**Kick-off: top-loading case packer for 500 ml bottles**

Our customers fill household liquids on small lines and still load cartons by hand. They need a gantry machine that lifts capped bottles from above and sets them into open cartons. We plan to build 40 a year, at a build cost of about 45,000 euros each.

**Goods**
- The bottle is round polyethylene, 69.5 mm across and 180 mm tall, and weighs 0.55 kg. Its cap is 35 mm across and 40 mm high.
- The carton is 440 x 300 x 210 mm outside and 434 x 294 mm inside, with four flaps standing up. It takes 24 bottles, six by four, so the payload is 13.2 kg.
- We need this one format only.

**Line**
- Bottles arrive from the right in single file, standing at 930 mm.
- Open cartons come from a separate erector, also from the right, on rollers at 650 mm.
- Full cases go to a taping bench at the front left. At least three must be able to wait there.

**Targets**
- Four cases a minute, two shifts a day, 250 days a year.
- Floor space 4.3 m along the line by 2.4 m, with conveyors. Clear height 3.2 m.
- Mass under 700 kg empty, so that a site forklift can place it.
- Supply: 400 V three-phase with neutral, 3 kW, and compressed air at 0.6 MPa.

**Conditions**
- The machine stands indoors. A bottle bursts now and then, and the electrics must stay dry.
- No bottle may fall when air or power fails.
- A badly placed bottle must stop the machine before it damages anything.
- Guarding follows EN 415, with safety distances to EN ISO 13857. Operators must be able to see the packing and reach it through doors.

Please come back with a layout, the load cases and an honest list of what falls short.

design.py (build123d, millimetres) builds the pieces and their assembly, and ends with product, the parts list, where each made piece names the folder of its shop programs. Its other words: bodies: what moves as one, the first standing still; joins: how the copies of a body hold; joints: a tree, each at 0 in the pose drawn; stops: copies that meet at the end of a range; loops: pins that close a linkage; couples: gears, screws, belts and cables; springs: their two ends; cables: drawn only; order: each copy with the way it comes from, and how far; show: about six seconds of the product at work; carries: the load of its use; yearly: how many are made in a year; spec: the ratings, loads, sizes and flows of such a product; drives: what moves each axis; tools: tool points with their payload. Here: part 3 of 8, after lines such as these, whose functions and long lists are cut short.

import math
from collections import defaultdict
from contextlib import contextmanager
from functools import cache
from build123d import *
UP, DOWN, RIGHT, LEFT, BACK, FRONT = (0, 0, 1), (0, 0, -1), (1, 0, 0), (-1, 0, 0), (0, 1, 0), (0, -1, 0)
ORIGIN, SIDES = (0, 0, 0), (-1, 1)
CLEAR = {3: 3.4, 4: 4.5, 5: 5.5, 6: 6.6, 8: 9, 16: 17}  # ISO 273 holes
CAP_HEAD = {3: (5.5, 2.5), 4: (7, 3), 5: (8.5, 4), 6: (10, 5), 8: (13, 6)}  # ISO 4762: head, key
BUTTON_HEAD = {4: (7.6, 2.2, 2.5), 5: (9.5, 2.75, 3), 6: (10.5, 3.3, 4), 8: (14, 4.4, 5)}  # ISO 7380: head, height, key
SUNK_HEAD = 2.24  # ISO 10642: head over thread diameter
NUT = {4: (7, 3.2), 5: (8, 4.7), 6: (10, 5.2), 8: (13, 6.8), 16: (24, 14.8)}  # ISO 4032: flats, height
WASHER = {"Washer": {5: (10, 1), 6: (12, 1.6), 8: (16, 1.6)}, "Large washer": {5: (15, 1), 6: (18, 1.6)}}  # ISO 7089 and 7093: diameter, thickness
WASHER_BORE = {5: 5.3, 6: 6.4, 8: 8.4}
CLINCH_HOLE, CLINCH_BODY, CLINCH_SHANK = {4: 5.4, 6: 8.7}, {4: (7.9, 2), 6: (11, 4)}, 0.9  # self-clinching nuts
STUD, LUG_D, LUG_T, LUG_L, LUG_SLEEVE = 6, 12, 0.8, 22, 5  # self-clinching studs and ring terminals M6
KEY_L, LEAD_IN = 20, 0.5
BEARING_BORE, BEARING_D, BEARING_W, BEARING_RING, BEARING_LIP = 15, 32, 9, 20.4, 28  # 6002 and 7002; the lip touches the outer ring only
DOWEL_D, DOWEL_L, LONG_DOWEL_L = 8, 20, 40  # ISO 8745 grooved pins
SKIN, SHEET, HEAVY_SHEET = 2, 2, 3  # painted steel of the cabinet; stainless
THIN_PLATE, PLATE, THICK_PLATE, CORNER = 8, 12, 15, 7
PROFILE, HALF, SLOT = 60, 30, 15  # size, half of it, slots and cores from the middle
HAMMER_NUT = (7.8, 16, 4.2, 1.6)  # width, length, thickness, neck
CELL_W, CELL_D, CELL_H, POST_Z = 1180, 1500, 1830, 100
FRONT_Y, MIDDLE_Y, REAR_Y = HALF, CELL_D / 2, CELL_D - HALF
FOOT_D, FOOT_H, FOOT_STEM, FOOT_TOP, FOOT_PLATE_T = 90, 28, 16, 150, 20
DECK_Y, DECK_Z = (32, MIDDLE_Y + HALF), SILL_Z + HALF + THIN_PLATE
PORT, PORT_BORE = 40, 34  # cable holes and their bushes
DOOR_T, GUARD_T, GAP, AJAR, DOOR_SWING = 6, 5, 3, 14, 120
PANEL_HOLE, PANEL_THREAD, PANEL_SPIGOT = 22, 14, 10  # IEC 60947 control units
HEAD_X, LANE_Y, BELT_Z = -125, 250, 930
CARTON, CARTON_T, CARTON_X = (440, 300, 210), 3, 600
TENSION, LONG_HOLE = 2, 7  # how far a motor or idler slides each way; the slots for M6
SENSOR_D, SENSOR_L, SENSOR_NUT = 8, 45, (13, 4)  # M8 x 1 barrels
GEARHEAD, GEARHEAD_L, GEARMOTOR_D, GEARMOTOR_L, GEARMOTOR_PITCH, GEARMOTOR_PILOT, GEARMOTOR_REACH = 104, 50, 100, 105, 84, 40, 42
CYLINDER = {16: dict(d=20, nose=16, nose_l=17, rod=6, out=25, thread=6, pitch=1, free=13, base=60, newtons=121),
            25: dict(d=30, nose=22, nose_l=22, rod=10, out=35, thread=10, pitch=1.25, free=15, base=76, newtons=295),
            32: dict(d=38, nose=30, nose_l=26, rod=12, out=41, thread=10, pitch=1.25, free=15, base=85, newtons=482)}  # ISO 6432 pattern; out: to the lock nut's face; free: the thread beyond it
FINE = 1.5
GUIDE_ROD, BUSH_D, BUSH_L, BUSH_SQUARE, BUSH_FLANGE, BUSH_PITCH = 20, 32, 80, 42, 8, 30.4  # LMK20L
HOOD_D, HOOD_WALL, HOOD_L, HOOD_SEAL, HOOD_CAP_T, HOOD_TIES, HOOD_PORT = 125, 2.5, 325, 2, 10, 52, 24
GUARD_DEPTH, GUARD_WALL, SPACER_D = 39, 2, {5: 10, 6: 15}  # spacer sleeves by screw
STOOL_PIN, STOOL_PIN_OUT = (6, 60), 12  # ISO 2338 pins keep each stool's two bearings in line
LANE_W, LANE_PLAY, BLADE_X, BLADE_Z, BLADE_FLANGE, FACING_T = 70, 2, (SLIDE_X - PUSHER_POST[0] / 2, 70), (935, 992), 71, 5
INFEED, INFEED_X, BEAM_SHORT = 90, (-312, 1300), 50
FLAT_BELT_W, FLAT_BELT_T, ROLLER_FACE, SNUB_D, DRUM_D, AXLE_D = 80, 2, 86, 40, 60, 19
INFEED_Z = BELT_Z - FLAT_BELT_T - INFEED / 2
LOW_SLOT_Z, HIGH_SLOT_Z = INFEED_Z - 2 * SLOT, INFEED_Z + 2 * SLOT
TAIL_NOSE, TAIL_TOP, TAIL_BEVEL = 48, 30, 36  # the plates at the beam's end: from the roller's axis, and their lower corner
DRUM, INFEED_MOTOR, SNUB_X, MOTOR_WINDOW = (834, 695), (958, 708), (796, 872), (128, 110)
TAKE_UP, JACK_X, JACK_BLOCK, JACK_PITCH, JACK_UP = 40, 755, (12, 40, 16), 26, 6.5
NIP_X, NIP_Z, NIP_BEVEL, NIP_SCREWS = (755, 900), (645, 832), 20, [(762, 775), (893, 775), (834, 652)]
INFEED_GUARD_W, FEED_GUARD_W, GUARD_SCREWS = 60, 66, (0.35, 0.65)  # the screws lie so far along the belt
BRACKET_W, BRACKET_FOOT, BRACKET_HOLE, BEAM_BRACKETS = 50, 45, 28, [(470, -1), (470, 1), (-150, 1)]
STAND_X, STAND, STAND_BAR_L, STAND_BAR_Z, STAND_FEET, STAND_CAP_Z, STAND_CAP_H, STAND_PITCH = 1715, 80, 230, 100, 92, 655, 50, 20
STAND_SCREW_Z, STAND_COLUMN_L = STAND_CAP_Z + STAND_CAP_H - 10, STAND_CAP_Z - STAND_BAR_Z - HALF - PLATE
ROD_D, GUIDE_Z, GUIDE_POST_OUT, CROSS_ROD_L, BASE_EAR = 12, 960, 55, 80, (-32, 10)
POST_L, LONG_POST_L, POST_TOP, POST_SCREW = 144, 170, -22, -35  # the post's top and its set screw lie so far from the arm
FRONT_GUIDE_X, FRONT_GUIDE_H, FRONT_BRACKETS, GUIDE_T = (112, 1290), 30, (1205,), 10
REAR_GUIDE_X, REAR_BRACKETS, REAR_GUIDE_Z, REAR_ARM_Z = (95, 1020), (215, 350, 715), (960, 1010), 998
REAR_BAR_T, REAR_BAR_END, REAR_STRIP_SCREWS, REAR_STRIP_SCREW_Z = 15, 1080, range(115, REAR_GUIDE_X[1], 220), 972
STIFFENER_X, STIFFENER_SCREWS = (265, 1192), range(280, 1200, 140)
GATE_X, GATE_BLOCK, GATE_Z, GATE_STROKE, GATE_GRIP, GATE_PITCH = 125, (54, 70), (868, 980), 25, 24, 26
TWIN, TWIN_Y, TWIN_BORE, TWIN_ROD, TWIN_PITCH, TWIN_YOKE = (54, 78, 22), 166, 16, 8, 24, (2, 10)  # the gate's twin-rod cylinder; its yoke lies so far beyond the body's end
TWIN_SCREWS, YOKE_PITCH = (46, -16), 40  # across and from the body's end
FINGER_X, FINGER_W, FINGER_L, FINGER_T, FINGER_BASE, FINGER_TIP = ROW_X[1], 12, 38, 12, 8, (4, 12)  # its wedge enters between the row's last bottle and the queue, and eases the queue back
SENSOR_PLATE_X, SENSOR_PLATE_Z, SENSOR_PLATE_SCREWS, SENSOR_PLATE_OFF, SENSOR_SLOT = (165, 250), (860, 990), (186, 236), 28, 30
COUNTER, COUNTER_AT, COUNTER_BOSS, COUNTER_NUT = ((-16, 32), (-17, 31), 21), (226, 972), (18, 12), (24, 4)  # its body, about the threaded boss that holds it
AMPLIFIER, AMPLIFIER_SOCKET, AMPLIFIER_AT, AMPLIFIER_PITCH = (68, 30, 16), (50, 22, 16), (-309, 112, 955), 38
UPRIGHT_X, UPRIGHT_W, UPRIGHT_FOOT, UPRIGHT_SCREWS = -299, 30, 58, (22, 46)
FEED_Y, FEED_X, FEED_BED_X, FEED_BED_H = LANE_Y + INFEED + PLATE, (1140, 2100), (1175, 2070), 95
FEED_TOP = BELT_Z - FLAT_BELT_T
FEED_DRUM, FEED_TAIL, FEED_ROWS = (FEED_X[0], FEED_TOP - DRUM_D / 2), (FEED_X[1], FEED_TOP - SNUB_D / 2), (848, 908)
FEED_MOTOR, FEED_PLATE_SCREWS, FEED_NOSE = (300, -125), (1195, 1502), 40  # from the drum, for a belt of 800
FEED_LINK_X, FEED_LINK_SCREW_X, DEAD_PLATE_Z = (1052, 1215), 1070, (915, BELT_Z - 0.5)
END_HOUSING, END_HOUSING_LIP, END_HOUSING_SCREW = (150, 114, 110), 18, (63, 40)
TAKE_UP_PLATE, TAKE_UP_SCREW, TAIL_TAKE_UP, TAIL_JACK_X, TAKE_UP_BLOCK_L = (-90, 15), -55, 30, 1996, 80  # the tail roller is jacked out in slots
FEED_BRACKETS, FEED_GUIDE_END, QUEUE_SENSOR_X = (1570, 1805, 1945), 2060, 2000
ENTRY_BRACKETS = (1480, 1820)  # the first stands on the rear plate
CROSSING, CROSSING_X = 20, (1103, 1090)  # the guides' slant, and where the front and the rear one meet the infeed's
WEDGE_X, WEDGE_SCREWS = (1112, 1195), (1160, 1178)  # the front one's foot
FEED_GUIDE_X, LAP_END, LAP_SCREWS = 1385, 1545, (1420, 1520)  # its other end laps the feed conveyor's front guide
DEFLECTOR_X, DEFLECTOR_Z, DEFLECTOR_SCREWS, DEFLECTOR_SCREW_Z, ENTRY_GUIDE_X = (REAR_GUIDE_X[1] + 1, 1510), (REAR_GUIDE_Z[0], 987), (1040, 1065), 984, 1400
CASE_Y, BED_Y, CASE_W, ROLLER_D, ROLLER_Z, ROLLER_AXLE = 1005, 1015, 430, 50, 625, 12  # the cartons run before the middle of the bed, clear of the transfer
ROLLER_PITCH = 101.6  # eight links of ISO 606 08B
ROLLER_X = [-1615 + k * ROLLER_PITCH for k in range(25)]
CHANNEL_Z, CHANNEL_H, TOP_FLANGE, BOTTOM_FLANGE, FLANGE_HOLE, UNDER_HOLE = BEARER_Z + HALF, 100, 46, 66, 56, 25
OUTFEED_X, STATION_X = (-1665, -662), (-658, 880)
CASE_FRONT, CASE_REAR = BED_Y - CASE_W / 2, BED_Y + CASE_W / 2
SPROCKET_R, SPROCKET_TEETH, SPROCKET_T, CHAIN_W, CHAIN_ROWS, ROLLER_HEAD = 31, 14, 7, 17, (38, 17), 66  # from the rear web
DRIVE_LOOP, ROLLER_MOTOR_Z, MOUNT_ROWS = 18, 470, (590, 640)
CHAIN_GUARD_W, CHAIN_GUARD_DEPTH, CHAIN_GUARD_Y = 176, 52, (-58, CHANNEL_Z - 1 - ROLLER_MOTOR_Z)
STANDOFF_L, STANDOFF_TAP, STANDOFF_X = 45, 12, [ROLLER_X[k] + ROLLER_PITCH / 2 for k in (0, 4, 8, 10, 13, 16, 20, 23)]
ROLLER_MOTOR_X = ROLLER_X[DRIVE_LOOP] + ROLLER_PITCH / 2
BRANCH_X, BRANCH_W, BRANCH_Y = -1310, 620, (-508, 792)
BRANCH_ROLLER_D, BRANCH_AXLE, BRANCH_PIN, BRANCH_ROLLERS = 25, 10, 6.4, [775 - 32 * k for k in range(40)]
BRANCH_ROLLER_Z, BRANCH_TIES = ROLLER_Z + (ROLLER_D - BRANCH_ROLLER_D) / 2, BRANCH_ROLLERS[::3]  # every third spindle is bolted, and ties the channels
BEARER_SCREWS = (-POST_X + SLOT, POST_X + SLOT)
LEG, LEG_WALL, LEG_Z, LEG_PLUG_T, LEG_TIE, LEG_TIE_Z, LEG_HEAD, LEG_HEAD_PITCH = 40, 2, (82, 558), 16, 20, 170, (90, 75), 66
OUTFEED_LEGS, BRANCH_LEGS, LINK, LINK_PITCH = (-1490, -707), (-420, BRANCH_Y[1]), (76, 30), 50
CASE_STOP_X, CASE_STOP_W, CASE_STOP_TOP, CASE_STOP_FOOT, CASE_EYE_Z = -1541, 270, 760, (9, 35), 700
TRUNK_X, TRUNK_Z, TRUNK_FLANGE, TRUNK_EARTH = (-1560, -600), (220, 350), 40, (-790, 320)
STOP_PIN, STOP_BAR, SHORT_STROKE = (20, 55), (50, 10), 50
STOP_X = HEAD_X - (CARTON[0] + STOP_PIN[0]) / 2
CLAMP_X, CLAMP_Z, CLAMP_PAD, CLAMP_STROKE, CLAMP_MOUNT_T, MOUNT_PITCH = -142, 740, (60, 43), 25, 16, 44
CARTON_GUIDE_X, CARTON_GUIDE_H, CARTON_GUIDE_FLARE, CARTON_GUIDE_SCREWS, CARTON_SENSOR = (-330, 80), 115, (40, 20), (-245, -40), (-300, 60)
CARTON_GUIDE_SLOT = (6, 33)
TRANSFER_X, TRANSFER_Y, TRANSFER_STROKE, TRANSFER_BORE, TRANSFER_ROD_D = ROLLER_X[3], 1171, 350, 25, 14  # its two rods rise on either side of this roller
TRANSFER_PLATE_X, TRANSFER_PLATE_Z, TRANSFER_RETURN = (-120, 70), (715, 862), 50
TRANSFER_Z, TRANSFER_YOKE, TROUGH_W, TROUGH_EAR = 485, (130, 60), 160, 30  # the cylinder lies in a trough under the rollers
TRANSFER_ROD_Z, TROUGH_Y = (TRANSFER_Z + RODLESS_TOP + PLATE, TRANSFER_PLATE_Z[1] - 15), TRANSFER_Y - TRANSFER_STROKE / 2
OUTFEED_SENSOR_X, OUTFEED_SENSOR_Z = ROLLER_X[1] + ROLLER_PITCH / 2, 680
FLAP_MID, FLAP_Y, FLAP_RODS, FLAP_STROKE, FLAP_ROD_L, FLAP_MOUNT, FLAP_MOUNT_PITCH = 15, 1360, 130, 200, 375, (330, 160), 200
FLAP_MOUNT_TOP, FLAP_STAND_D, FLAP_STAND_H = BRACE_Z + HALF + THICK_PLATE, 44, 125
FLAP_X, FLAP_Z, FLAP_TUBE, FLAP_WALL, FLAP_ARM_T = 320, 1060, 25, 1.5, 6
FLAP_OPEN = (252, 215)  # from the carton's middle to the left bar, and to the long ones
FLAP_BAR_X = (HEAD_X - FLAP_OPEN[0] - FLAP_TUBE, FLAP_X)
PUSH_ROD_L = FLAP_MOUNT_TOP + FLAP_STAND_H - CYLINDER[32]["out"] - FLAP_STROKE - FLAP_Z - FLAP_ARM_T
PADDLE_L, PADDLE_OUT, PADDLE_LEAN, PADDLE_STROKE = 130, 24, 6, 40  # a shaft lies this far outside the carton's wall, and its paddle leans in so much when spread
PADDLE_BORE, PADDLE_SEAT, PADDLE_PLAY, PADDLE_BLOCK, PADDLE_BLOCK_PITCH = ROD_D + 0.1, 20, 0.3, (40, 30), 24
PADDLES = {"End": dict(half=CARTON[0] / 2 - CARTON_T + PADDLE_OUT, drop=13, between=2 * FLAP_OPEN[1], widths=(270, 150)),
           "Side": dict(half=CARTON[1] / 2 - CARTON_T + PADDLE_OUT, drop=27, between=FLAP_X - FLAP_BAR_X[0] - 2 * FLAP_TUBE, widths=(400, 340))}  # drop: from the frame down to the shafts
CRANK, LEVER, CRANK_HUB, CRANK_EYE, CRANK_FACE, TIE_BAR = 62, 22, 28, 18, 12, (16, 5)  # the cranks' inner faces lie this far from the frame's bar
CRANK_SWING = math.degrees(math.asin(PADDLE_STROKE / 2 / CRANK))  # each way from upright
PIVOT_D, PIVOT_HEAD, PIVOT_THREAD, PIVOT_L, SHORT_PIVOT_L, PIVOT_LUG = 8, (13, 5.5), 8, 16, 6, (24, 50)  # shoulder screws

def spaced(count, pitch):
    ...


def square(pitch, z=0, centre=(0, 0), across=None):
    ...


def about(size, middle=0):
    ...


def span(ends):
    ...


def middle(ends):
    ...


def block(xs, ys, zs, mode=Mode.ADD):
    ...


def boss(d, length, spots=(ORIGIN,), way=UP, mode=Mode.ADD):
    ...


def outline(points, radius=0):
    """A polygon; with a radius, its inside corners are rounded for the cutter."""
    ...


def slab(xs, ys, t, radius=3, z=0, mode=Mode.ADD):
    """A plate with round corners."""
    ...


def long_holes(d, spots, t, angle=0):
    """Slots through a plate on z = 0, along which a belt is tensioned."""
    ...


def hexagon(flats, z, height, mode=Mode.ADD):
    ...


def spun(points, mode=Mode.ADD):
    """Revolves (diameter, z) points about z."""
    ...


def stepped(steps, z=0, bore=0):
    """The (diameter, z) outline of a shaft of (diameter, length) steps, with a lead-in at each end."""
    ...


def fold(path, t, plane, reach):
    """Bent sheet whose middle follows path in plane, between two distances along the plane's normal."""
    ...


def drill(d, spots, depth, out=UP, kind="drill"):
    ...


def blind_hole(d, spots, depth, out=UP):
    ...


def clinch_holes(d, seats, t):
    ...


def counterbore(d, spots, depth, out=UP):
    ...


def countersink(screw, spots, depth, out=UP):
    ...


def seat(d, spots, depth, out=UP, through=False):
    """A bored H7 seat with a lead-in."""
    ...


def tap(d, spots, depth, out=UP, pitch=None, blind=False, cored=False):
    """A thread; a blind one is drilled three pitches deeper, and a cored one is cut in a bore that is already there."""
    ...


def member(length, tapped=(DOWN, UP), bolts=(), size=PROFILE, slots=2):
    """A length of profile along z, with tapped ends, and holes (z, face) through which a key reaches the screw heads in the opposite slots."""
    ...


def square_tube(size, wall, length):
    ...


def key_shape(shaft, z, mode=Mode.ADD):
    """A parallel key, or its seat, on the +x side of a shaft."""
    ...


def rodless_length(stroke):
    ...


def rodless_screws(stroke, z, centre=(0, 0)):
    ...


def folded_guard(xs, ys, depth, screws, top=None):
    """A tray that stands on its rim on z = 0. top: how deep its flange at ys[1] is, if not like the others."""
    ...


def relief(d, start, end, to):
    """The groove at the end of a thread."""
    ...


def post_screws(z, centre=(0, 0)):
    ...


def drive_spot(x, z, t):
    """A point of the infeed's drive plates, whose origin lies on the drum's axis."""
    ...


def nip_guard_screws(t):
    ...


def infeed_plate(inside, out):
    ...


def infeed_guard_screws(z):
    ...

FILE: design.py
def make_infeed_rear_plate():
    x, y, _ = drive_spot(*INFEED_MOTOR, 0)
    with BuildPart() as plate:
        infeed_plate(PLATE, UP)
        drill(GEARMOTOR_PILOT + 2 * TENSION, [(x, y, PLATE)], PLATE)
        long_holes(CLEAR[8], square(GEARMOTOR_PITCH, 0, (x, y)), PLATE)
        drill(CLEAR[5], nip_guard_screws(PLATE), PLATE)
        tap(5, infeed_guard_screws(PLATE), PLATE)
    return plate.part


def make_nip_guard():
    """A trough between the drive plates that keeps fingers from the drum and the snub rollers."""
    (left, low, _), (right, top, _), mid = *[drive_spot(x, z, 0) for x, z in zip(NIP_X, NIP_Z)], SHEET / 2
    with BuildPart() as trough:
        fold([(left + mid, top), (left + mid, low + mid + NIP_BEVEL), (left + mid + NIP_BEVEL, low + mid), (right - mid - NIP_BEVEL, low + mid), (right - mid, low + mid + NIP_BEVEL),
              (right - mid, top)], SHEET, Plane.XY, (1, INFEED - 1))
    return trough.part


def make_nip_sleeve():
    """Three are welded into the nip guard, for its screws."""
    with BuildPart() as sleeve:
        boss(SPACER_D[5], INFEED)
        boss(SPACER_D[5] - 2 * SHEET, INFEED, mode=Mode.SUBTRACT)
    return sleeve.part


def belt_guard(to, wide):
    """It covers a pulley on the origin, and one that lies as far along x as to is long."""
    long = math.hypot(*to)
    with BuildPart() as cover:
        folded_guard((-wide / 2, round(long) + wide / 2), about(wide), GUARD_DEPTH, [(k * long, 0, GUARD_DEPTH) for k in GUARD_SCREWS])
    return cover.part


def make_infeed_belt_guard():
    return belt_guard(drive_spot(*INFEED_MOTOR, 0), INFEED_GUARD_W)


def jack_block(long, screw, pitch):
    wide, _, high = JACK_BLOCK
    with BuildPart() as jack:
        block(about(wide), about(long), (0, high))
        drill(CLEAR[screw], [(0, y, high) for y in about(pitch)], high)
        tap(6, [(wide / 2, 0, JACK_UP)], wide, RIGHT)
    return jack.part


def make_jack_block():
    return jack_block(JACK_BLOCK[1], 5, JACK_PITCH)


def make_tail_jack_block():
    return jack_block(TAKE_UP_BLOCK_L, 6, span(FEED_ROWS))


def make_beam_bracket():
    mid, high = HEAVY_SHEET / 2, INFEED_Z - DECK_Z
    with BuildPart() as angle:
        fold([(mid, high + SLOT), (mid, mid), (BRACKET_FOOT, mid)], HEAVY_SHEET, Plane.YZ, about(BRACKET_W))
        drill(CLEAR[6], [(0, HEAVY_SHEET, high)], HEAVY_SHEET, BACK)
        drill(CLEAR[6], [(0, BRACKET_HOLE, HEAVY_SHEET)], HEAVY_SHEET)
    return angle.part


def make_stand_column():
    return member(STAND_COLUMN_L, size=STAND)


def make_stand_bar():
    bar = member(STAND_BAR_L, [])
    with BuildPart() as foot:
        add(bar)
        drill(CLEAR[16], [(0, HALF, z) for z in about(2 * STAND_FEET, STAND_BAR_L / 2)], PROFILE, BACK)
    return foot.part


def stand_shoe_screws():
    return [(s * SLOT, s * (STAND / 2 + SLOT), PLATE) for s in SIDES]


def make_stand_shoe():
    with BuildPart() as plate:
        block(about(STAND), about(STAND + PROFILE), (0, PLATE))
        drill(CLEAR[8], square(STAND / 2), PLATE, DOWN)
        counterbore(CAP_HEAD[8][0] + 1, square(STAND / 2), 8.5, DOWN)
        drill(CLEAR[6], stand_shoe_screws(), PLATE)
    return plate.part


def make_stand_cap():
    with BuildPart() as cap:
        block(about(STAND), about(INFEED), (0, STAND_CAP_H))
        drill(CLEAR[8], square(STAND / 2, STAND_CAP_H), STAND_CAP_H)
        for s in SIDES:
            tap(6, [(x, s * INFEED / 2, STAND_SCREW_Z - STAND_CAP_Z) for x in about(STAND_PITCH)], 14, (0, s, 0), blind=True)
    return cap.part


def make_stand_plate():
    high = FEED_ROWS[0] - STAND_SCREW_Z
    with BuildPart() as plate:
        slab(about(STAND), (-12, high + SLOT), THIN_PLATE)
        drill(CLEAR[6], [(x, 0, THIN_PLATE) for x in about(STAND_PITCH)] + [(x, high, THIN_PLATE) for x in about(STAND / 2)], THIN_PLATE)
    return plate.part


def guide_post(length):
    with BuildPart() as rod:
        boss(ROD_D, length, way=DOWN)
    return rod.part


def make_guide_post():
    return guide_post(POST_L)


def make_long_guide_post():
    return guide_post(LONG_POST_L)


def make_guide_arm():
    with BuildPart() as rod:
        boss(ROD_D, CROSS_ROD_L)
        tap(5, [ORIGIN], 16, DOWN, blind=True)
    return rod.part


def guide_spots(xs, start, z, height=GUIDE_Z):
    return [(x - start, height - GUIDE_Z, z) for x in xs]

def make_front_guide_bar():
    start = FRONT_GUIDE_X[0]
    with BuildPart() as bar:
        block((0, span(FRONT_GUIDE_X)), about(FRONT_GUIDE_H), (0, FACING_T))
        drill(CLEAR[5], guide_spots((GATE_X, *STIFFENER_SCREWS, *WEDGE_SCREWS, *FRONT_BRACKETS), start, FACING_T), FACING_T)
    return bar.part


def make_front_guide_stiffener():
    """It backs the bar over its long span, where the queue presses."""
    start = FRONT_GUIDE_X[0]
    with BuildPart() as bar:
        block([x - start for x in STIFFENER_X], about(FRONT_GUIDE_H), (0, PLATE))
        tap(5, guide_spots(STIFFENER_SCREWS, start, PLATE), PLATE)
        drill(CLEAR[5], guide_spots(WEDGE_SCREWS, start, PLATE), PLATE)
    return bar.part


def make_front_guide_strip():
    start = FRONT_GUIDE_X[0]
    with BuildPart() as strip:
        block((0, span(FRONT_GUIDE_X)), about(FRONT_GUIDE_H), (0, FACING_T))
        countersink(5, guide_spots((GATE_X, *STIFFENER_SCREWS, *FRONT_BRACKETS), start, FACING_T), FACING_T)
        drill(CLEAR[5], guide_spots(WEDGE_SCREWS, start, FACING_T), FACING_T)
    return strip.part


def make_rear_guide():
    start, t = REAR_GUIDE_X[0], GUIDE_T
    with BuildPart() as strip:
        block((0, span(REAR_GUIDE_X)), [z - GUIDE_Z for z in REAR_GUIDE_Z], (0, t))
        countersink(5, guide_spots(REAR_BRACKETS, start, t, REAR_ARM_Z) + guide_spots(REAR_STRIP_SCREWS, start, t, REAR_STRIP_SCREW_Z), t)
    return strip.part


def make_rear_guide_bar():
    start, t = REAR_GUIDE_X[0], REAR_BAR_T
    with BuildPart() as bar:
        block((0, REAR_BAR_END - start), [z - GUIDE_Z for z in REAR_GUIDE_Z], (0, t))
        drill(CLEAR[5], guide_spots(REAR_BRACKETS, start, t, REAR_ARM_Z), t)
        tap(5, guide_spots(REAR_STRIP_SCREWS, start, t, REAR_STRIP_SCREW_Z) + guide_spots(DEFLECTOR_SCREWS, start, t, DEFLECTOR_SCREW_Z), t)
    return bar.part


def twin_screws(z):
    return [(x, TWIN_SCREWS[1], z) for x in about(TWIN_SCREWS[0])]


def make_gate_block():
    """It bears on the beam with z = 0, and y runs up from the front guide, whose end it holds."""
    wide, deep = GATE_BLOCK
    screws = [(x, HIGH_SLOT_Z - GUIDE_Z, deep) for x in about(GATE_PITCH)]
    with BuildPart() as holder:
        block(about(wide), [z - GUIDE_Z for z in GATE_Z], (0, deep))
        drill(CLEAR[6], screws, deep)
        counterbore(CAP_HEAD[6][0] + 1, screws, deep - GATE_GRIP)
        tap(5, [ORIGIN], 12, DOWN, blind=True)
        tap(4, [(x, GATE_Z[1] - GUIDE_Z, LANE_Y - INFEED / 2 - TWIN_Y - y) for x, y, _ in twin_screws(0)], 14, BACK, blind=True)
    return holder.part


def pad_shape(size):
    d, long = size
    return [(0, 0), (d - 1, 0), (d, LEAD_IN), (d, long - 2), (d - 4, long), (0, long)]


def rod_pad(size, bore):
    c = CYLINDER[bore]
    through = size[1] < c["free"] + 10
    with BuildPart() as pad:
        spun(pad_shape(size))
        tap(c["thread"], [ORIGIN], size[1] if through else c["free"] + 3, DOWN, c["pitch"], blind=not through)
    return pad.part


def yoke_screws(y):
    return [(x, y, TWIN[2] / 2) for x in about(YOKE_PITCH)]


def make_gate_finger():
    """Its back lies on the cylinder's yoke, on y = 0."""
    (left, right), (tip, wedge), end = about(FINGER_W, FINGER_X - GATE_X), FINGER_TIP, TWIN[0] / 2
    point_of = [(x, FINGER_L) for x in about(tip, FINGER_X - GATE_X)[::-1]]
    with BuildPart() as finger:
        extrude(Plane.XY.offset((TWIN[2] - FINGER_T) / 2) * outline([(left, 0), (end, 0), (end, FINGER_BASE), (right, FINGER_BASE), (right, FINGER_L - wedge), *point_of, (left, FINGER_L - wedge)], CORNER), FINGER_T)
        drill(CLEAR[4], yoke_screws(FINGER_BASE), FINGER_BASE, BACK)
    return finger.part


def make_sensor_plate():
    """Its origin lies on the counter's boss; the slots set its height."""
    t, (x, z) = HEAVY_SHEET, COUNTER_AT
    with BuildPart() as plate:
        block([end - x for end in SENSOR_PLATE_X], [end - z for end in SENSOR_PLATE_Z], (0, t))
        fillet(plate.edges().filter_by(Axis.Z).group_by(Axis.Y)[0], 3)
        fillet(plate.edges().filter_by(Axis.Z).group_by(Axis.Y)[-1], 14)
        for screw in SENSOR_PLATE_SCREWS:
            slab(about(CLEAR[6], screw - x), about(SENSOR_SLOT, INFEED_Z + SENSOR_SLOT / 3 - z), t, mode=Mode.SUBTRACT)
        drill(COUNTER_BOSS[0] + 0.5, [(0, 0, t)], t)
    return plate.part


def upright_screws(z):
    return [(UPRIGHT_X, AMPLIFIER_AT[1] + y, z) for y in UPRIGHT_SCREWS]


def make_sensor_upright():
    """It stands on the deck, on z = 0, and holds the row sensor's amplifier up before the blade."""
    t, (x, y, z), (wide, high, _) = HEAVY_SHEET, AMPLIFIER_AT, AMPLIFIER_SOCKET
    with BuildPart() as angle:
        fold([(y + t / 2, z - DECK_Z), (y + t / 2, t / 2), (y + UPRIGHT_FOOT, t / 2)], t, Plane.YZ, about(UPRIGHT_W, UPRIGHT_X))
        block(about(wide, x), (y, y + t), about(high, z - DECK_Z))
        drill(CLEAR[6], upright_screws(t), t)
        tap(3, [(screw, y, z - DECK_Z) for screw in about(AMPLIFIER_PITCH, x)], t, FRONT)
    return angle.part


# ======== Made pieces: feed conveyor

def feed_screws(side):
    """Where screws go into this side of the bed, as (x, z)."""
    both_rows = (*FEED_PLATE_SCREWS[:1 + (side > 0)], TAIL_JACK_X, FEED_X[1] + TAKE_UP_SCREW)
    return [(x, z) for x in both_rows for z in FEED_ROWS] + [(x, FEED_ROWS[0]) for x in (*about(STAND / 2, STAND_X), *[x + BASE_EAR[0] for x in (ENTRY_BRACKETS[1:] if side > 0 else FEED_BRACKETS)])]


FEED_NUTS = [((x, s * (INFEED / 2 - SHEET), z - FEED_TOP), (0, -s, 0)) for s in SIDES for x, z in feed_screws(s)]


def make_feed_bed():
    """The belt slides on its back, on z = 0, and returns between its sides."""
    y, mid = (INFEED - SHEET) / 2, -SHEET / 2
    with BuildPart() as bed:
        fold([(-y, -FEED_BED_H), (-y, mid), (y, mid), (y, -FEED_BED_H)], SHEET, Plane.YZ, FEED_BED_X)
        clinch_holes(6, FEED_NUTS, SHEET)
        drill(CAP_HEAD[8][0] + 5, [(INFEED_X[1], -INFEED / 2, INFEED_Z - FEED_TOP)], SHEET, FRONT)  # room for the screw of the infeed's tail roller
    return bed.part


def feed_spot(x, z, t=0):
    """A point of the feed conveyor's head plates, whose origin lies on its drum's axis."""
    return x - FEED_DRUM[0], z - FEED_DRUM[1], t


def feed_plate_holes(inside, out, xs):
    drill(BEARING_LIP, [(0, 0, inside)], PLATE, out)
    seat(BEARING_D, [(0, 0, inside)], BEARING_W, out)
    countersink(6, [feed_spot(x, z, PLATE - inside) for x in xs for z in FEED_ROWS], PLATE, DOWN if inside else UP)


def make_feed_front_plate():
    """It joins the two conveyors, and its upper edge is the dead plate between their belts."""
    (left, right), (under, top), low, tip = FEED_LINK_X, DEAD_PLATE_Z, FEED_TOP - FEED_BED_H, INFEED_X[1] + TAIL_NOSE
    with BuildPart() as plate:
        extrude(outline([feed_spot(x, z)[:2] for x, z in ((left, low), (right, low), (right, under), (tip, under), (tip, top), (left, top))], CORNER), PLATE)
        feed_plate_holes(0, DOWN, FEED_PLATE_SCREWS[:1])
        drill(CLEAR[6], [feed_spot(FEED_LINK_SCREW_X, z, PLATE) for z in (LOW_SLOT_Z, HIGH_SLOT_Z)], PLATE)
    return plate.part


def feed_guard_screws(z):
    return [(FEED_MOTOR[0] * k, FEED_MOTOR[1] * k, z) for k in GUARD_SCREWS]


def end_housing_screws(z, centre=(0, 0)):
    return [(centre[0] + s * END_HOUSING_SCREW[0], centre[1] + s * END_HOUSING_SCREW[1], z) for s in SIDES]


def make_feed_rear_plate():
    (x, y), top = FEED_MOTOR, DRUM_D / 2
    (left, right), low = about(END_HOUSING[0], x), y - END_HOUSING[1] / 2
    with BuildPart() as plate:
        extrude(outline([(-FEED_NOSE, -top), (left, y - 12), (left, low), (right, low), (right, top), (-FEED_NOSE, top)], CORNER), PLATE)
        feed_plate_holes(PLATE, UP, FEED_PLATE_SCREWS)
        drill(GEARMOTOR_PILOT + 2 * TENSION, [(x, y, PLATE)], PLATE)
        long_holes(CLEAR[8], square(GEARMOTOR_PITCH, 0, FEED_MOTOR), PLATE)
        tap(6, [feed_spot(ENTRY_BRACKETS[0] + BASE_EAR[0], FEED_ROWS[0], PLATE)], PLATE)
        tap(5, feed_guard_screws(PLATE) + end_housing_screws(PLATE, FEED_MOTOR), PLATE)
    return plate.part


def make_feed_belt_guard():
    return belt_guard(FEED_MOTOR, FEED_GUARD_W)


END_HOUSING_PORT = (-END_HOUSING[0] / 2, 0, GEARHEAD_L + 20)


def make_end_housing():
    """It closes the feed conveyor's motor in, under the bed."""
    wide, high, deep = END_HOUSING
    with BuildPart() as housing:
        folded_guard(about(wide), about(high), deep, end_housing_screws(deep), END_HOUSING_LIP)
        drill(PORT, [END_HOUSING_PORT], SHEET, LEFT)
    return housing.part


def make_take_up_plate():
    t, rows = THIN_PLATE, [z - FEED_TAIL[1] for z in FEED_ROWS]
    with BuildPart() as plate:
        slab(TAKE_UP_PLATE, (rows[0] - SLOT, rows[1] + SLOT), t)
        drill(CLEAR[8], [(0, 0, t)], t)
        for y in rows:
            slab(about(TAIL_TAKE_UP, TAKE_UP_SCREW - 5), about(LONG_HOLE, y), t, mode=Mode.SUBTRACT)
    return plate.part


SLANT = math.tan(math.radians(CROSSING))
MITRE = GUIDE_T * math.tan(math.radians(CROSSING / 2))


def make_crossing_guide():
    """It laps the feed guide from outside, and slants across to the infeed's front guide, whose face lies on y = 0."""
    start, (tip, heel), far = CROSSING_X[0], WEDGE_X, FEED_Y - LANE_Y - GUIDE_T
    knee = start + far / SLANT
    rim = [(tip, 0), (heel, 0), (heel, far - GUIDE_T - (knee + MITRE - heel) * SLANT), (knee + MITRE, far - GUIDE_T), (LAP_END, far - GUIDE_T), (LAP_END, far), (knee, far), (tip, (tip - start) * SLANT)]
    with BuildPart() as strip:
        extrude(outline(rim, CORNER), FRONT_GUIDE_H / 2, both=True)
        tap(5, [(x, far, 0) for x in LAP_SCREWS], GUIDE_T, BACK)
        tap(5, [(x, 0, 0) for x in WEDGE_SCREWS], 14, FRONT, blind=True)
    return strip.part


def make_feed_guide():
    start, t = FEED_GUIDE_X, GUIDE_T
    with BuildPart() as strip:
        block((0, FEED_GUIDE_END - start), about(FRONT_GUIDE_H), (0, t))
        countersink(5, guide_spots((*LAP_SCREWS, *FEED_BRACKETS), start, t), t)
        tap(SENSOR_D, guide_spots([QUEUE_SENSOR_X], start, t), t, pitch=1)
    return strip.part


def make_deflector():
    """It carries the rear guide, whose face lies on y = 0, across the feed belt, falls to the entry guide's height, and ends behind it."""
    (left, right), far, mid, high, low = DEFLECTOR_X, FEED_Y - LANE_Y + GUIDE_T, GUIDE_T / 2, span(REAR_GUIDE_Z), span(DEFLECTOR_Z)
    start, across = Vector(CROSSING_X[1] - MITRE / 2, mid), Vector(far / SLANT, far)
    with BuildPart() as strip:
        fold([(left, mid), start, start + across, (right, far + mid)], GUIDE_T, Plane.XY, (0, high))
        fall = outline([(2 * GUIDE_T, high), (across.length - 2 * GUIDE_T, low), (right - left, low), (right - left, high)])
        extrude(Plane(start, x_dir=across, z_dir=across.cross(Vector(UP))) * fall, far, both=True, mode=Mode.SUBTRACT)
        countersink(5, [(x, 0, DEFLECTOR_SCREW_Z - DEFLECTOR_Z[0]) for x in DEFLECTOR_SCREWS], GUIDE_T, FRONT)
        drill(CLEAR[5], [(ENTRY_BRACKETS[0], far, REAR_STRIP_SCREW_Z - DEFLECTOR_Z[0])], GUIDE_T, FRONT)
    return strip.part


def make_entry_guide():
    with BuildPart() as strip:
        block((0, FEED_GUIDE_END - ENTRY_GUIDE_X), about(FRONT_GUIDE_H), (0, GUIDE_T))
        countersink(5, guide_spots(ENTRY_BRACKETS, ENTRY_GUIDE_X, GUIDE_T), GUIDE_T)
    return strip.part


# ======== Made pieces: carton conveyors

def channel_nuts(ends, side, under=(), web=(), over=()):
    """The seats of the clinch nuts inside a channel: on its lower flange, at (x, z) on its web, and under its upper flange."""
    t, start = HEAVY_SHEET, ends[0]
    return ([((x - start, side * UNDER_HOLE, t), UP) for x in under if start < x < ends[1]] + [((x - start, side * t, z - CHANNEL_Z), (0, side, 0)) for x, z in web]
            + [((x - start, side * TOP_FLANGE / 2, CHANNEL_H - t), DOWN) for x in over])


def leg_screws(legs):
    return [x for leg in legs for x in about(LEG_HEAD_PITCH, leg)]


def web_screws(link, *mounts):
    return [(link, MOUNT_ROWS[0])] + [(x, z) for centre in mounts for x in about(MOUNT_PITCH, centre) for z in MOUNT_ROWS]


LINK_X = about(LINK_PITCH, (OUTFEED_X[1] + STATION_X[0]) / 2)
BRANCH_LINK_X = about(BRANCH_W - 2 * UNDER_HOLE, BRANCH_X)
OUTFEED_UNDER = [*leg_screws(OUTFEED_LEGS), *about(TROUGH_W + TROUGH_EAR, TRANSFER_X), CASE_STOP_X - middle(CASE_STOP_FOOT)]
BRANCH_UNDER = [*leg_screws(BRANCH_LEGS), BRANCH_Y[0] + middle(CASE_STOP_FOOT)]
CHANNEL_NUTS = {"Station front channel": channel_nuts(STATION_X, 1, over=CARTON_GUIDE_SCREWS),
                "Station rear channel": channel_nuts(STATION_X, -1, web=web_screws(LINK_X[1], CLAMP_X, ROLLER_MOTOR_X)),
                "Outfeed front channel": channel_nuts(OUTFEED_X, 1, [*BRANCH_LINK_X, *OUTFEED_UNDER]),
                "Outfeed rear channel": channel_nuts(OUTFEED_X, -1, OUTFEED_UNDER, web_screws(LINK_X[0]) + [(OUTFEED_SENSOR_X, z) for z in MOUNT_ROWS]),
                "Branch right channel": channel_nuts(BRANCH_Y, 1, BRANCH_UNDER),
                "Branch left channel": channel_nuts(BRANCH_Y, -1, BRANCH_UNDER)}


def channel(name, ends, side, rollers=ROLLER_X, z=ROLLER_Z, bolt=8):
    """A side channel along x from its first end, its web on y = 0 and its flanges toward side."""
    t, start = HEAVY_SHEET, ends[0]
    path = [(BOTTOM_FLANGE, t / 2), (t / 2, t / 2), (t / 2, CHANNEL_H - t / 2), (TOP_FLANGE, CHANNEL_H - t / 2)]
    fold([(side * y, up) for y, up in path], t, Plane.YZ, (0, span(ends)))
    drill(CLEAR[bolt], [(x - start, 0, z - CHANNEL_Z) for x in rollers if start < x < ends[1]], t, (0, -side, 0))
    clinch_holes(6, CHANNEL_NUTS[name], t)


def station_channel(name, side):
    channel(name, STATION_X, side)
    drill(CLEAR[6], [(x - STATION_X[0], side * FLANGE_HOLE, HEAVY_SHEET) for x in (*BEARER_SCREWS, STOP_X)], HEAVY_SHEET)


def standoff_holes(ends):
    drill(CLEAR[6], [(x - ends[0], 0, ROLLER_Z - CHANNEL_Z) for x in STANDOFF_X if ends[0] < x < ends[1]], HEAVY_SHEET, BACK)


def make_station_front_channel():
    with BuildPart() as rail:
        station_channel("Station front channel", 1)
    return rail.part


def make_station_rear_channel():
    with BuildPart() as rail:
        station_channel("Station rear channel", -1)
        standoff_holes(STATION_X)
        slab(about(CHAIN_GUARD_W - 6, ROLLER_MOTOR_X - STATION_X[0]), about(CHAIN_W + 10, -CHAIN_ROWS[0]), HEAVY_SHEET, mode=Mode.SUBTRACT)  # the drive chain passes here
    return rail.part


def transfer_notches(web):
    """The transfer's rods run into the lower flange of the channel whose web lies there."""
    for x in about(ROLLER_PITCH, TRANSFER_X - OUTFEED_X[0]):
        slab(about(TRANSFER_ROD_D + 6, x), about(TRANSFER_STROKE + TRANSFER_ROD_D + 4, TROUGH_Y - web), HEAVY_SHEET, TRANSFER_ROD_D / 2, mode=Mode.SUBTRACT)


def make_outfeed_front_channel():
    with BuildPart() as rail:
        channel("Outfeed front channel", OUTFEED_X, 1)
        transfer_notches(CASE_FRONT)
        block((0, BRANCH_X + BRANCH_W / 2 - TOP_FLANGE - OUTFEED_X[0]), (0, TOP_FLANGE), (ROLLER_Z + 18 - CHANNEL_Z, CHANNEL_H), Mode.SUBTRACT)  # cartons cross to the branch here
    return rail.part


def make_outfeed_rear_channel():
    with BuildPart() as rail:
        channel("Outfeed rear channel", OUTFEED_X, -1)
        standoff_holes(OUTFEED_X)
        transfer_notches(CASE_REAR)
    return rail.part


def make_branch_right_channel():
    with BuildPart() as rail:
        channel("Branch right channel", BRANCH_Y, 1, BRANCH_ROLLERS, BRANCH_ROLLER_Z, 6)
    return rail.part


def make_branch_left_channel():
    with BuildPart() as rail:
        channel("Branch left channel", BRANCH_Y, -1, BRANCH_ROLLERS, BRANCH_ROLLER_Z, 6)
    return rail.part


def chain_cover(ends, side):
    """It closes the rear channel round the rollers and at its outer end, and slides forward along them to bare the chains."""
    y, (inner, outer) = -HEAVY_SHEET - STANDOFF_L, ends[::side]
    x = outer + side * SHEET / 2
    with BuildPart() as cover:
        fold([(inner, y - SHEET / 2), (x, y - SHEET / 2), (x, 0)], SHEET, Plane.XY, (HEAVY_SHEET + 1, CHANNEL_H))
        drill(ROLLER_D + 2 * GAP, [(spot, y, ROLLER_Z - CHANNEL_Z) for spot in ROLLER_X if ends[0] < spot < ends[1]], SHEET, BACK)
        drill(CLEAR[6], [(spot, y, ROLLER_Z - CHANNEL_Z) for spot in STANDOFF_X if ends[0] < spot < ends[1]], SHEET, BACK)
    return cover.part


def make_outfeed_chain_cover():
    return chain_cover(OUTFEED_X, -1)


def make_station_chain_cover():
    return chain_cover(STATION_X, 1)


def case_stop_screws(width):
    return [(x, middle(CASE_STOP_FOOT), -HEAVY_SHEET) for x in about(width - 2 * UNDER_HOLE)]


def case_stop(width):
    """It stands up between the channels of a conveyor so wide; its foot lies under them, on z = 0, and points along y."""
    t = HEAVY_SHEET
    with BuildPart() as stop:
        fold([(t / 2, CASE_STOP_TOP - CHANNEL_Z), (t / 2, -t / 2), (CASE_STOP_FOOT[1], -t / 2)], t, Plane.YZ, about(CASE_STOP_W))
        fillet(stop.edges().filter_by(Axis.Y).group_by(Axis.Z)[-1], 12)
        slab(about(width - UNDER_HOLE), CASE_STOP_FOOT, -t)
        drill(CLEAR[6], case_stop_screws(width), t, DOWN)
        tap(SENSOR_D, [(0, 0, CASE_EYE_Z - CHANNEL_Z)], t, FRONT, pitch=1)
    return stop.part


def make_outfeed_stop():
    return case_stop(CASE_W)


def make_branch_stop():
    return case_stop(BRANCH_W)


def make_link_plate():
    with BuildPart() as plate:
        slab(about(LINK[0]), about(LINK[1]), HEAVY_SHEET)
        drill(CLEAR[6], [(x, 0, HEAVY_SHEET) for x in about(LINK_PITCH)], HEAVY_SHEET)
    return plate.part


def make_leg():
    return square_tube(LEG, LEG_WALL, span(LEG_Z))


def make_outfeed_leg_tie():
    return square_tube(LEG_TIE, LEG_WALL, CASE_W - 2 * (LEG + HEAVY_SHEET))


def make_branch_leg_tie():
    return square_tube(LEG_TIE, LEG_WALL, BRANCH_W - 2 * (LEG + HEAVY_SHEET))


def make_leg_plug():
    with BuildPart() as plate:
        block(about(LEG), about(LEG), (-LEG_PLUG_T, 0))
        tap(FOOT_STEM, [ORIGIN], LEG_PLUG_T)
    return plate.part


def make_leg_head():
    (wide, high), mid = LEG_HEAD, HEAVY_SHEET / 2
    with BuildPart() as angle:
        fold([(mid, -high), (mid, -mid), (LEG + HEAVY_SHEET, -mid)], HEAVY_SHEET, Plane.YZ, about(wide))
        chamfer(angle.edges().filter_by(Axis.Y).group_by(Axis.Z)[0], (wide - LEG) / 2 + 5)
        drill(CLEAR[6], [(x, UNDER_HOLE, 0) for x in about(LEG_HEAD_PITCH)], HEAVY_SHEET)
    return angle.part


def make_cable_trunk():
    mid, high = SHEET / 2, span(TRUNK_Z)
    with BuildPart() as trunk:
        fold([(TRUNK_FLANGE, mid), (mid, mid), (mid, high - mid), (TRUNK_FLANGE, high - mid)], SHEET, Plane.YZ, (0, span(TRUNK_X)))
        drill(STUD, [(TRUNK_EARTH[0] - TRUNK_X[0], 0, TRUNK_EARTH[1] - TRUNK_Z[0])], SHEET, FRONT)
    return trunk.part


def mount_screws(centre, t):
    return [(x, z - centre, t) for x in about(MOUNT_PITCH) for z in MOUNT_ROWS]


def chain_guard_screws(z):
    return [(x, 20, z) for x in about(CHAIN_GUARD_W - 26)]


def make_roller_motor_plate():
    t = THIN_PLATE
    half = [*[(CHAIN_GUARD_W / 2, y) for y in CHAIN_GUARD_Y], (MOUNT_PITCH / 2 + 12, MOUNT_ROWS[1] - 2 * SLOT - ROLLER_MOTOR_Z), (MOUNT_PITCH / 2 + 12, MOUNT_ROWS[1] + SLOT - ROLLER_MOTOR_Z)]
    with BuildPart() as plate:
        extrude(outline(half + [(-x, y) for x, y in half[::-1]], CORNER), t)
        seat(GEARMOTOR_PILOT, [(0, 0, t)], t, through=True)
        drill(CLEAR[8], square(GEARMOTOR_PITCH, t), t)
        drill(CLEAR[6], mount_screws(ROLLER_MOTOR_Z, t), t)
        tap(5, chain_guard_screws(t), t)
    return plate.part


def make_chain_guard():
    """It lies on the motor's plate, and closes the drive chain in up to the channel."""
    with BuildPart() as cover:
        folded_guard(about(CHAIN_GUARD_W), CHAIN_GUARD_Y, CHAIN_GUARD_DEPTH, chain_guard_screws(CHAIN_GUARD_DEPTH), 0)
    return cover.part


def make_stop_bar():
    wide, t = STOP_BAR
    with BuildPart() as bar:
        block(about(wide), about(CASE_W - 2 * UNDER_HOLE), (0, t))
        tap(CYLINDER[25]["nose"], [(0, 0, t)], t, pitch=FINE)
        tap(6, [(0, y, t) for y in about(CASE_W - 2 * FLANGE_HOLE)], t)
    return bar.part


def make_stop_pin():
    return rod_pad(STOP_PIN, 25)


def make_clamp_mount():
    t = CLAMP_MOUNT_T
    with BuildPart() as bar:
        block(about(MOUNT_PITCH + 26), (MOUNT_ROWS[0] - SLOT - CLAMP_Z, HALF), (0, t))
        tap(CYLINDER[16]["nose"], [(0, 0, t)], t, pitch=FINE)
        drill(CLEAR[6], mount_screws(CLAMP_Z, t), t)
    return bar.part


def make_clamp_pad():
    return rod_pad(CLAMP_PAD, 16)


CARTON_GUIDE_Y = CASE_Y - CARTON[1] / 2 - CASE_FRONT - 0.5


def make_carton_guide():
    """The clamp holds the carton against it; its flared end leads the carton in."""
    mid, start, long = HEAVY_SHEET / 2, CARTON_GUIDE_X[0], span(CARTON_GUIDE_X)
    y, (run, flare) = CARTON_GUIDE_Y - mid, CARTON_GUIDE_FLARE
    with BuildPart() as angle:
        fold([(0, mid), (y, mid), (y, CARTON_GUIDE_H)], HEAVY_SHEET, Plane.YZ, (0, long))
        fold([(long, y), (long + 20, y), (long + 20 + run, y - run * math.tan(math.radians(flare)))], HEAVY_SHEET, Plane.XY, (15, CARTON_GUIDE_H))
        corners = [e for e in angle.edges() if abs(e.length - HEAVY_SHEET) < 0.01]
        fillet([e for e in corners if e.center().X > long + run or e.center().X < 1 and e.center().Z > 15], 12)
        for x in CARTON_GUIDE_SCREWS:  # it is set to the carton's width
            slab(about(CLEAR[6], x - start), CARTON_GUIDE_SLOT, HEAVY_SHEET, mode=Mode.SUBTRACT)
        tap(SENSOR_D, [(CARTON_SENSOR[0] - start, CARTON_GUIDE_Y, CARTON_SENSOR[1])], HEAVY_SHEET, BACK, pitch=1)
    return angle.part


def bush_screws(rods, z):
    return [spot for s in SIDES for spot in square(BUSH_PITCH, z, (s * rods, 0))]


def trough_screws(z):
    return square(TROUGH_W + TROUGH_EAR, z, (0, BED_Y - TROUGH_Y), CASE_W - 2 * UNDER_HOLE)


def make_transfer_mount():
    """A trough that hangs under both channels; the cylinder lies in the middle of its floor, on z = 0."""
    mid, x, top = SHEET / 2, (TROUGH_W - SHEET) / 2, CHANNEL_Z - TRANSFER_Z
    half = [(x, -mid), (x, top - mid), (TROUGH_W / 2 + TROUGH_EAR, top - mid)]
    with BuildPart() as trough:
        fold([(-x, z) for x, z in half[::-1]] + half, SHEET, Plane.XZ, about(rodless_length(TRANSFER_STROKE)))
        drill(CLEAR[6], trough_screws(top), SHEET)
        drill(CLEAR[5], rodless_screws(TRANSFER_STROKE, 0), SHEET)
        drill(CAP_HEAD[8][0] + 3, [(x, TRANSFER_Y - TROUGH_Y, 0) for x in about(ROLLER_PITCH)], SHEET)  # the rods' screws go in here
    return trough.part


def make_transfer_yoke():
    with BuildPart() as bar:
        block(about(TRANSFER_YOKE[0]), about(TRANSFER_YOKE[1]), (0, PLATE))
        drill(CLEAR[6], post_screws(PLATE), PLATE)
        drill(CLEAR[8], [(x, 0, PLATE) for x in about(ROLLER_PITCH)], PLATE)
    return bar.part


def make_eye_bracket():
    t = HEAVY_SHEET
    with BuildPart() as plate:
        slab(about(24), (MOUNT_ROWS[0] - 12 - OUTFEED_SENSOR_Z, 12), t)
        drill(CLEAR[6], [(0, z - OUTFEED_SENSOR_Z, t) for z in MOUNT_ROWS], t)
        tap(SENSOR_D, [(0, 0, t)], t, pitch=1)
    return plate.part


def make_transfer_plate():
    """Its back, on y = 0, is welded to the two rods."""
    (left, right), mid = TRANSFER_PLATE_X, HEAVY_SHEET / 2
    with BuildPart() as plate:
        fold([(left + mid, TRANSFER_RETURN), (left + mid, -mid), (right - mid, -mid), (right - mid, TRANSFER_RETURN)], HEAVY_SHEET, Plane.XY, (0, span(TRANSFER_PLATE_Z)))
    return plate.part


def guide_rod(length, d=GUIDE_ROD):
    boss(d, length)
    tap(8, [ORIGIN], 18, DOWN, blind=True)


def make_transfer_rod():
    with BuildPart() as rod:
        guide_rod(span(TRANSFER_ROD_Z), TRANSFER_ROD_D)
    return rod.part


def make_flap_rod():
    with BuildPart() as rod:
        guide_rod(FLAP_ROD_L)
    return rod.part


def make_push_rod():
    c = CYLINDER[32]
    with BuildPart() as rod:
        guide_rod(PUSH_ROD_L)
        tap(c["thread"], [(0, 0, PUSH_ROD_L)], c["free"] + 3, pitch=c["pitch"], blind=True)
    return rod.part


def flap_mount_screws(z):
    return square(FLAP_MOUNT_PITCH, z, (0, REAR_Y - FLAP_Y), 2 * SLOT)


def make_flap_mount():
    t, rear = THICK_PLATE, CELL_D - GUARD_T - 1 - FLAP_Y
    with BuildPart() as plate:
        slab(about(FLAP_MOUNT[0]), (rear - FLAP_MOUNT[1], rear), t, CORNER)
        tap(CYLINDER[32]["nose"], [(0, 0, t)], t, pitch=FINE)
        seat(BUSH_D, [(s * FLAP_RODS, 0, t) for s in SIDES], t, through=True)  # for the lower LMK20L bushes
        tap(5, bush_screws(FLAP_RODS, t), t)
        drill(CLEAR[6], flap_mount_screws(t), t)
    return plate.part


STAND_OUTSIDE = stepped([(CYLINDER[32]["nose"], THICK_PLATE), (FLAP_STAND_D, FLAP_STAND_H)], -THICK_PLATE, GUIDE_ROD + 2)
STAND_RELIEF = (CYLINDER[32]["nose"] - 2.2, -3, 0)


def make_cylinder_stand():
    """It carries the flap cylinder, and the push rod rises into it."""
    c = CYLINDER[32]
    with BuildPart() as stand:
        spun(STAND_OUTSIDE)
        relief(*STAND_RELIEF, c["nose"])
        tap(c["nose"], [(0, 0, FLAP_STAND_H)], c["nose_l"] + 3, pitch=FINE, blind=True)
    return stand.part


def make_flap_arm():
    """It is welded to the back of the frame, flush with its underside."""
    with BuildPart() as plate:
        block(about(2 * FLAP_RODS + 50), (CASE_Y + FLAP_OPEN[1] + FLAP_TUBE - FLAP_Y, 20), (0, FLAP_ARM_T))
        fillet(plate.edges().filter_by(Axis.Z).group_by(Axis.Y)[-1], 8)
        drill(CLEAR[8], [(x, 0, FLAP_ARM_T) for x in spaced(3, FLAP_RODS)], FLAP_ARM_T)
    return plate.part

def flap_bar(length, centre, kind):
    """The screws' heads pass the upper wall, at +x, and bear on the wall that carries the paddles' bearings."""
    tube, spots = square_tube(FLAP_TUBE, FLAP_WALL, length), [z for shaft in about(2 * PADDLES[kind]["half"], centre) for z in about(PADDLE_BLOCK_PITCH, shaft)]
    with BuildPart() as bar:
        add(tube)
        drill(CAP_HEAD[5][0] + 1.5, [(FLAP_TUBE / 2, 0, z) for z in spots], FLAP_WALL, RIGHT)
        drill(CLEAR[5], [(-FLAP_TUBE / 2, 0, z) for z in spots], FLAP_WALL, LEFT)
    return bar.part


def make_flap_long_bar():
    return flap_bar(span(FLAP_BAR_X), HEAD_X - FLAP_BAR_X[0], "End")


def make_flap_cross_bar():
    return flap_bar(2 * FLAP_OPEN[1], FLAP_OPEN[1], "Side")


BEARING_FACE = CRANK_FACE - THIN_PLATE - PADDLE_PLAY  # inward from the frame's bar


def make_paddle_bearing():
    """Its bore lies off centre: one way up it carries an end paddle's shaft, the other way a side paddle's, which crosses below."""
    (wide, deep), high, low = PADDLE_BLOCK, PADDLES["End"]["drop"], PADDLES["Side"]["drop"]
    with BuildPart() as holder:
        block(about(wide), (-low, high), (-deep, 0))
        blind_hole(PADDLE_BORE + 0.1, [ORIGIN], PADDLE_SEAT)
        drill(CLEAR[5], [(x, high, -BEARING_FACE - FLAP_TUBE / 2) for x in about(PADDLE_BLOCK_PITCH)], high + low, BACK)
    return holder.part


def paddle_shaft(kind):
    """z = 0 is the inner face of the bar at its driven end."""
    past = PADDLE_SEAT - BEARING_FACE - PADDLE_PLAY
    with BuildPart() as shaft:
        boss(ROD_D, PADDLES[kind]["between"] + 2 * past, [(0, 0, -past)])
    return shaft.part


def make_end_paddle_shaft():
    return paddle_shaft("End")


def make_side_paddle_shaft():
    return paddle_shaft("Side")


def paddle(kind):
    """Its back spreads a flap, and its face leads the bottles in. It is welded along a shaft that lies on the y axis."""
    root, tip = PADDLES[kind]["widths"]
    with BuildPart() as plate:
        extrude(outline([(ROD_D / 2, -root / 2), (PADDLE_L, -tip / 2), (PADDLE_L, tip / 2), (ROD_D / 2, root / 2)]), SHEET / 2, both=True)
        fillet(plate.edges().filter_by(Axis.Z).group_by(Axis.X)[-1], 15)
    return plate.part


def make_end_paddle():
    return paddle("End")


def make_side_paddle():
    return paddle("Side")


def crank(pins):
    """Its set screw lets the paddle be set to the carton."""
    t = THIN_PLATE
    with BuildPart() as arm:
        with BuildSketch():
            Circle(CRANK_HUB / 2)
            SlotCenterPoint((pins[-1] / 2, 0), (pins[-1], 0), CRANK_EYE)
        extrude(amount=t)
        drill(PADDLE_BORE, [(0, 0, t)], t)
        tap(6, [(x, 0, t) for x in pins], t)
        tap(5, [(0, CRANK_HUB / 2, t / 2)], (CRANK_HUB - ROD_D) / 2 + 1, BACK)
    return arm.part


def make_paddle_crank():
    return crank((LEVER, CRANK))


def make_paddle_lever():
    return crank((LEVER,))


def tie_bar(kind):
    """It runs from above one shaft to below the other, so that the two paddles swing against each other."""
    (wide, t), pitch = TIE_BAR, 2 * math.hypot(PADDLES[kind]["half"], LEVER * math.cos(math.radians(CRANK_SWING)))
    with BuildPart() as bar:
        block(about(round(pitch) + CRANK_EYE), about(wide), (0, t))
        drill(PIVOT_D + 0.1, [(x, 0, t) for x in about(pitch)], t)
    return bar.part


def make_end_tie_bar():
    return tie_bar("End")


def make_side_tie_bar():
    return tie_bar("Side")


def make_pivot_lug():
    wide, long = PIVOT_LUG
    with BuildPart() as lug:
        block((wide / 2 - long, wide / 2), about(wide), (0, CRANK_FACE))
        tap(6, [(0, 0, CRANK_FACE)], CRANK_FACE)
    return lug.part


# ======== Bought pieces: fasteners and frame fittings

def shank(d, length):
    return [(d, 0), (d, 0.12 * d - length), (0.76 * d, -length), (0, -length)]


def make_cap_screw(d, length):
    head, key = CAP_HEAD[d]
    with BuildPart() as screw:
        spun([(0, d), (head - d / 6, d), (head, 0.9 * d), (head, 0), *shank(d, length)])
        hexagon(key, 0.45 * d, d, Mode.SUBTRACT)
    return screw.part


def make_button_screw(d, length):
    head, high, key = BUTTON_HEAD[d]
    with BuildPart() as screw:
        spun([(0, high), (0.85 * d, high), (0.85 * head, high / 2), (head, 0.15 * high), (head, 0), *shank(d, length)])
        hexagon(key, 0.4 * high, high, Mode.SUBTRACT)
    return screw.part


def make_sunk_screw(d, length):
    with BuildPart() as screw:
        spun([(0, 0), (SUNK_HEAD * d, 0), (d, (1 - SUNK_HEAD) * d / 2), *shank(d, length)[1:]])
        hexagon(0.62 * d, 0, -0.4 * d, Mode.SUBTRACT)
    return screw.part


def make_hex_bolt(d, length):
    with BuildPart() as screw:
        spun([(0, 0), *shank(d, length)])
        hexagon(NUT[d][0], 0, round(0.66 * d, 1))
    return screw.part


def make_set_screw(d, length):
    with BuildPart() as screw:
        spun([(0, 0), *shank(d, length)])
        hexagon(d / 2, 0, -0.39 * d, Mode.SUBTRACT)
    return screw.part


def hex_nut(d, flats, high):
    with BuildPart() as nut:
        hexagon(flats, 0, high)
        boss(d, high, mode=Mode.SUBTRACT)
    return nut.part


def make_nut(d):
    return hex_nut(d, *NUT[d])


def make_washer(d, kind="Washer"):
    across, t = WASHER[kind][d]
    with BuildPart() as washer:
        boss(across, t)
        boss(WASHER_BORE[d], t, mode=Mode.SUBTRACT)
    return washer.part


def make_large_washer(d):
    return make_washer(d, "Large washer")


def make_clinch_nut(d):
    across, high = CLINCH_BODY[d]
    with BuildPart() as nut:
        spun([(d, -CLINCH_SHANK), (CLINCH_HOLE[d], -CLINCH_SHANK), (CLINCH_HOLE[d], 0), (across, 0), (across, high), (d, high)])
    return nut.part


def make_stud(d, length):
    with BuildPart() as pin:
        spun([(0, 0), *[(across, -z) for across, z in shank(d, length)]])
    return pin.part


def make_standoff():
    with BuildPart() as post:
        hexagon(NUT[6][0], 0, STANDOFF_L)
        boss(6, STANDOFF_TAP, [ORIGIN, (0, 0, STANDOFF_L - STANDOFF_TAP)], mode=Mode.SUBTRACT)
    return post.part


def make_spacer(screw, length):
    with BuildPart() as sleeve:
        boss(SPACER_D[screw], length)
        boss(WASHER_BORE[screw], length, mode=Mode.SUBTRACT)
    return sleeve.part


def make_earth_lug():
    with BuildPart() as lug:
        boss(LUG_D, LUG_T)
        block((0, LUG_L - 8), about(LUG_SLEEVE - 1), (0, LUG_T))
        boss(LUG_SLEEVE, LUG_L / 2, [(LUG_L, 0, LUG_SLEEVE / 2 + 0.1)], LEFT)
        drill(WASHER_BORE[STUD], [(0, 0, LUG_T)], LUG_T)
    return lug.part


def make_sensor_nut():
    return hex_nut(SENSOR_D, *SENSOR_NUT)


def make_panel_nut():
    return hex_nut(PANEL_HOLE, 27, 6)


def make_hammer_nut():
    wide, long, thick, neck = HAMMER_NUT
    with BuildPart() as nut:
        for length, height in ((long, -thick), (wide, neck)):
            with BuildSketch() as plan:
                Rectangle(wide, length)
                fillet([v for v in plan.vertices() if v.X * v.Y > 0], 0.45 * wide)  # round on two corners, so that it turns one way
            extrude(amount=height)
        for s in SIDES:
            extrude(Plane.YZ * outline([(s * long / 2, 1.8 - thick), (s * long / 2, -thick), (s * (long / 2 - 1.8), -thick)]), wide, both=True, mode=Mode.SUBTRACT)
        boss(6, thick + neck, [(0, 0, -thick)], mode=Mode.SUBTRACT)
    return nut.part


TIE_ROD_L = HOOD_L + HOOD_CAP_T + 20


def make_tie_rod():
    with BuildPart() as rod:
        boss(5, TIE_ROD_L, way=DOWN)
    return rod.part


def plain_pin(d, length):
    with BuildPart() as pin:
        spun(stepped([(d, length)]))
    return pin.part


def make_dowel():
    return plain_pin(DOWEL_D, DOWEL_L)  # without the three raised grooves that hold it


def make_long_dowel():
    return plain_pin(DOWEL_D, LONG_DOWEL_L)  # grooved likewise


def make_stool_pin():
    return plain_pin(*STOOL_PIN)


def make_key(shaft):
    with BuildPart() as key:
        key_shape(shaft, 0)
    return key.part
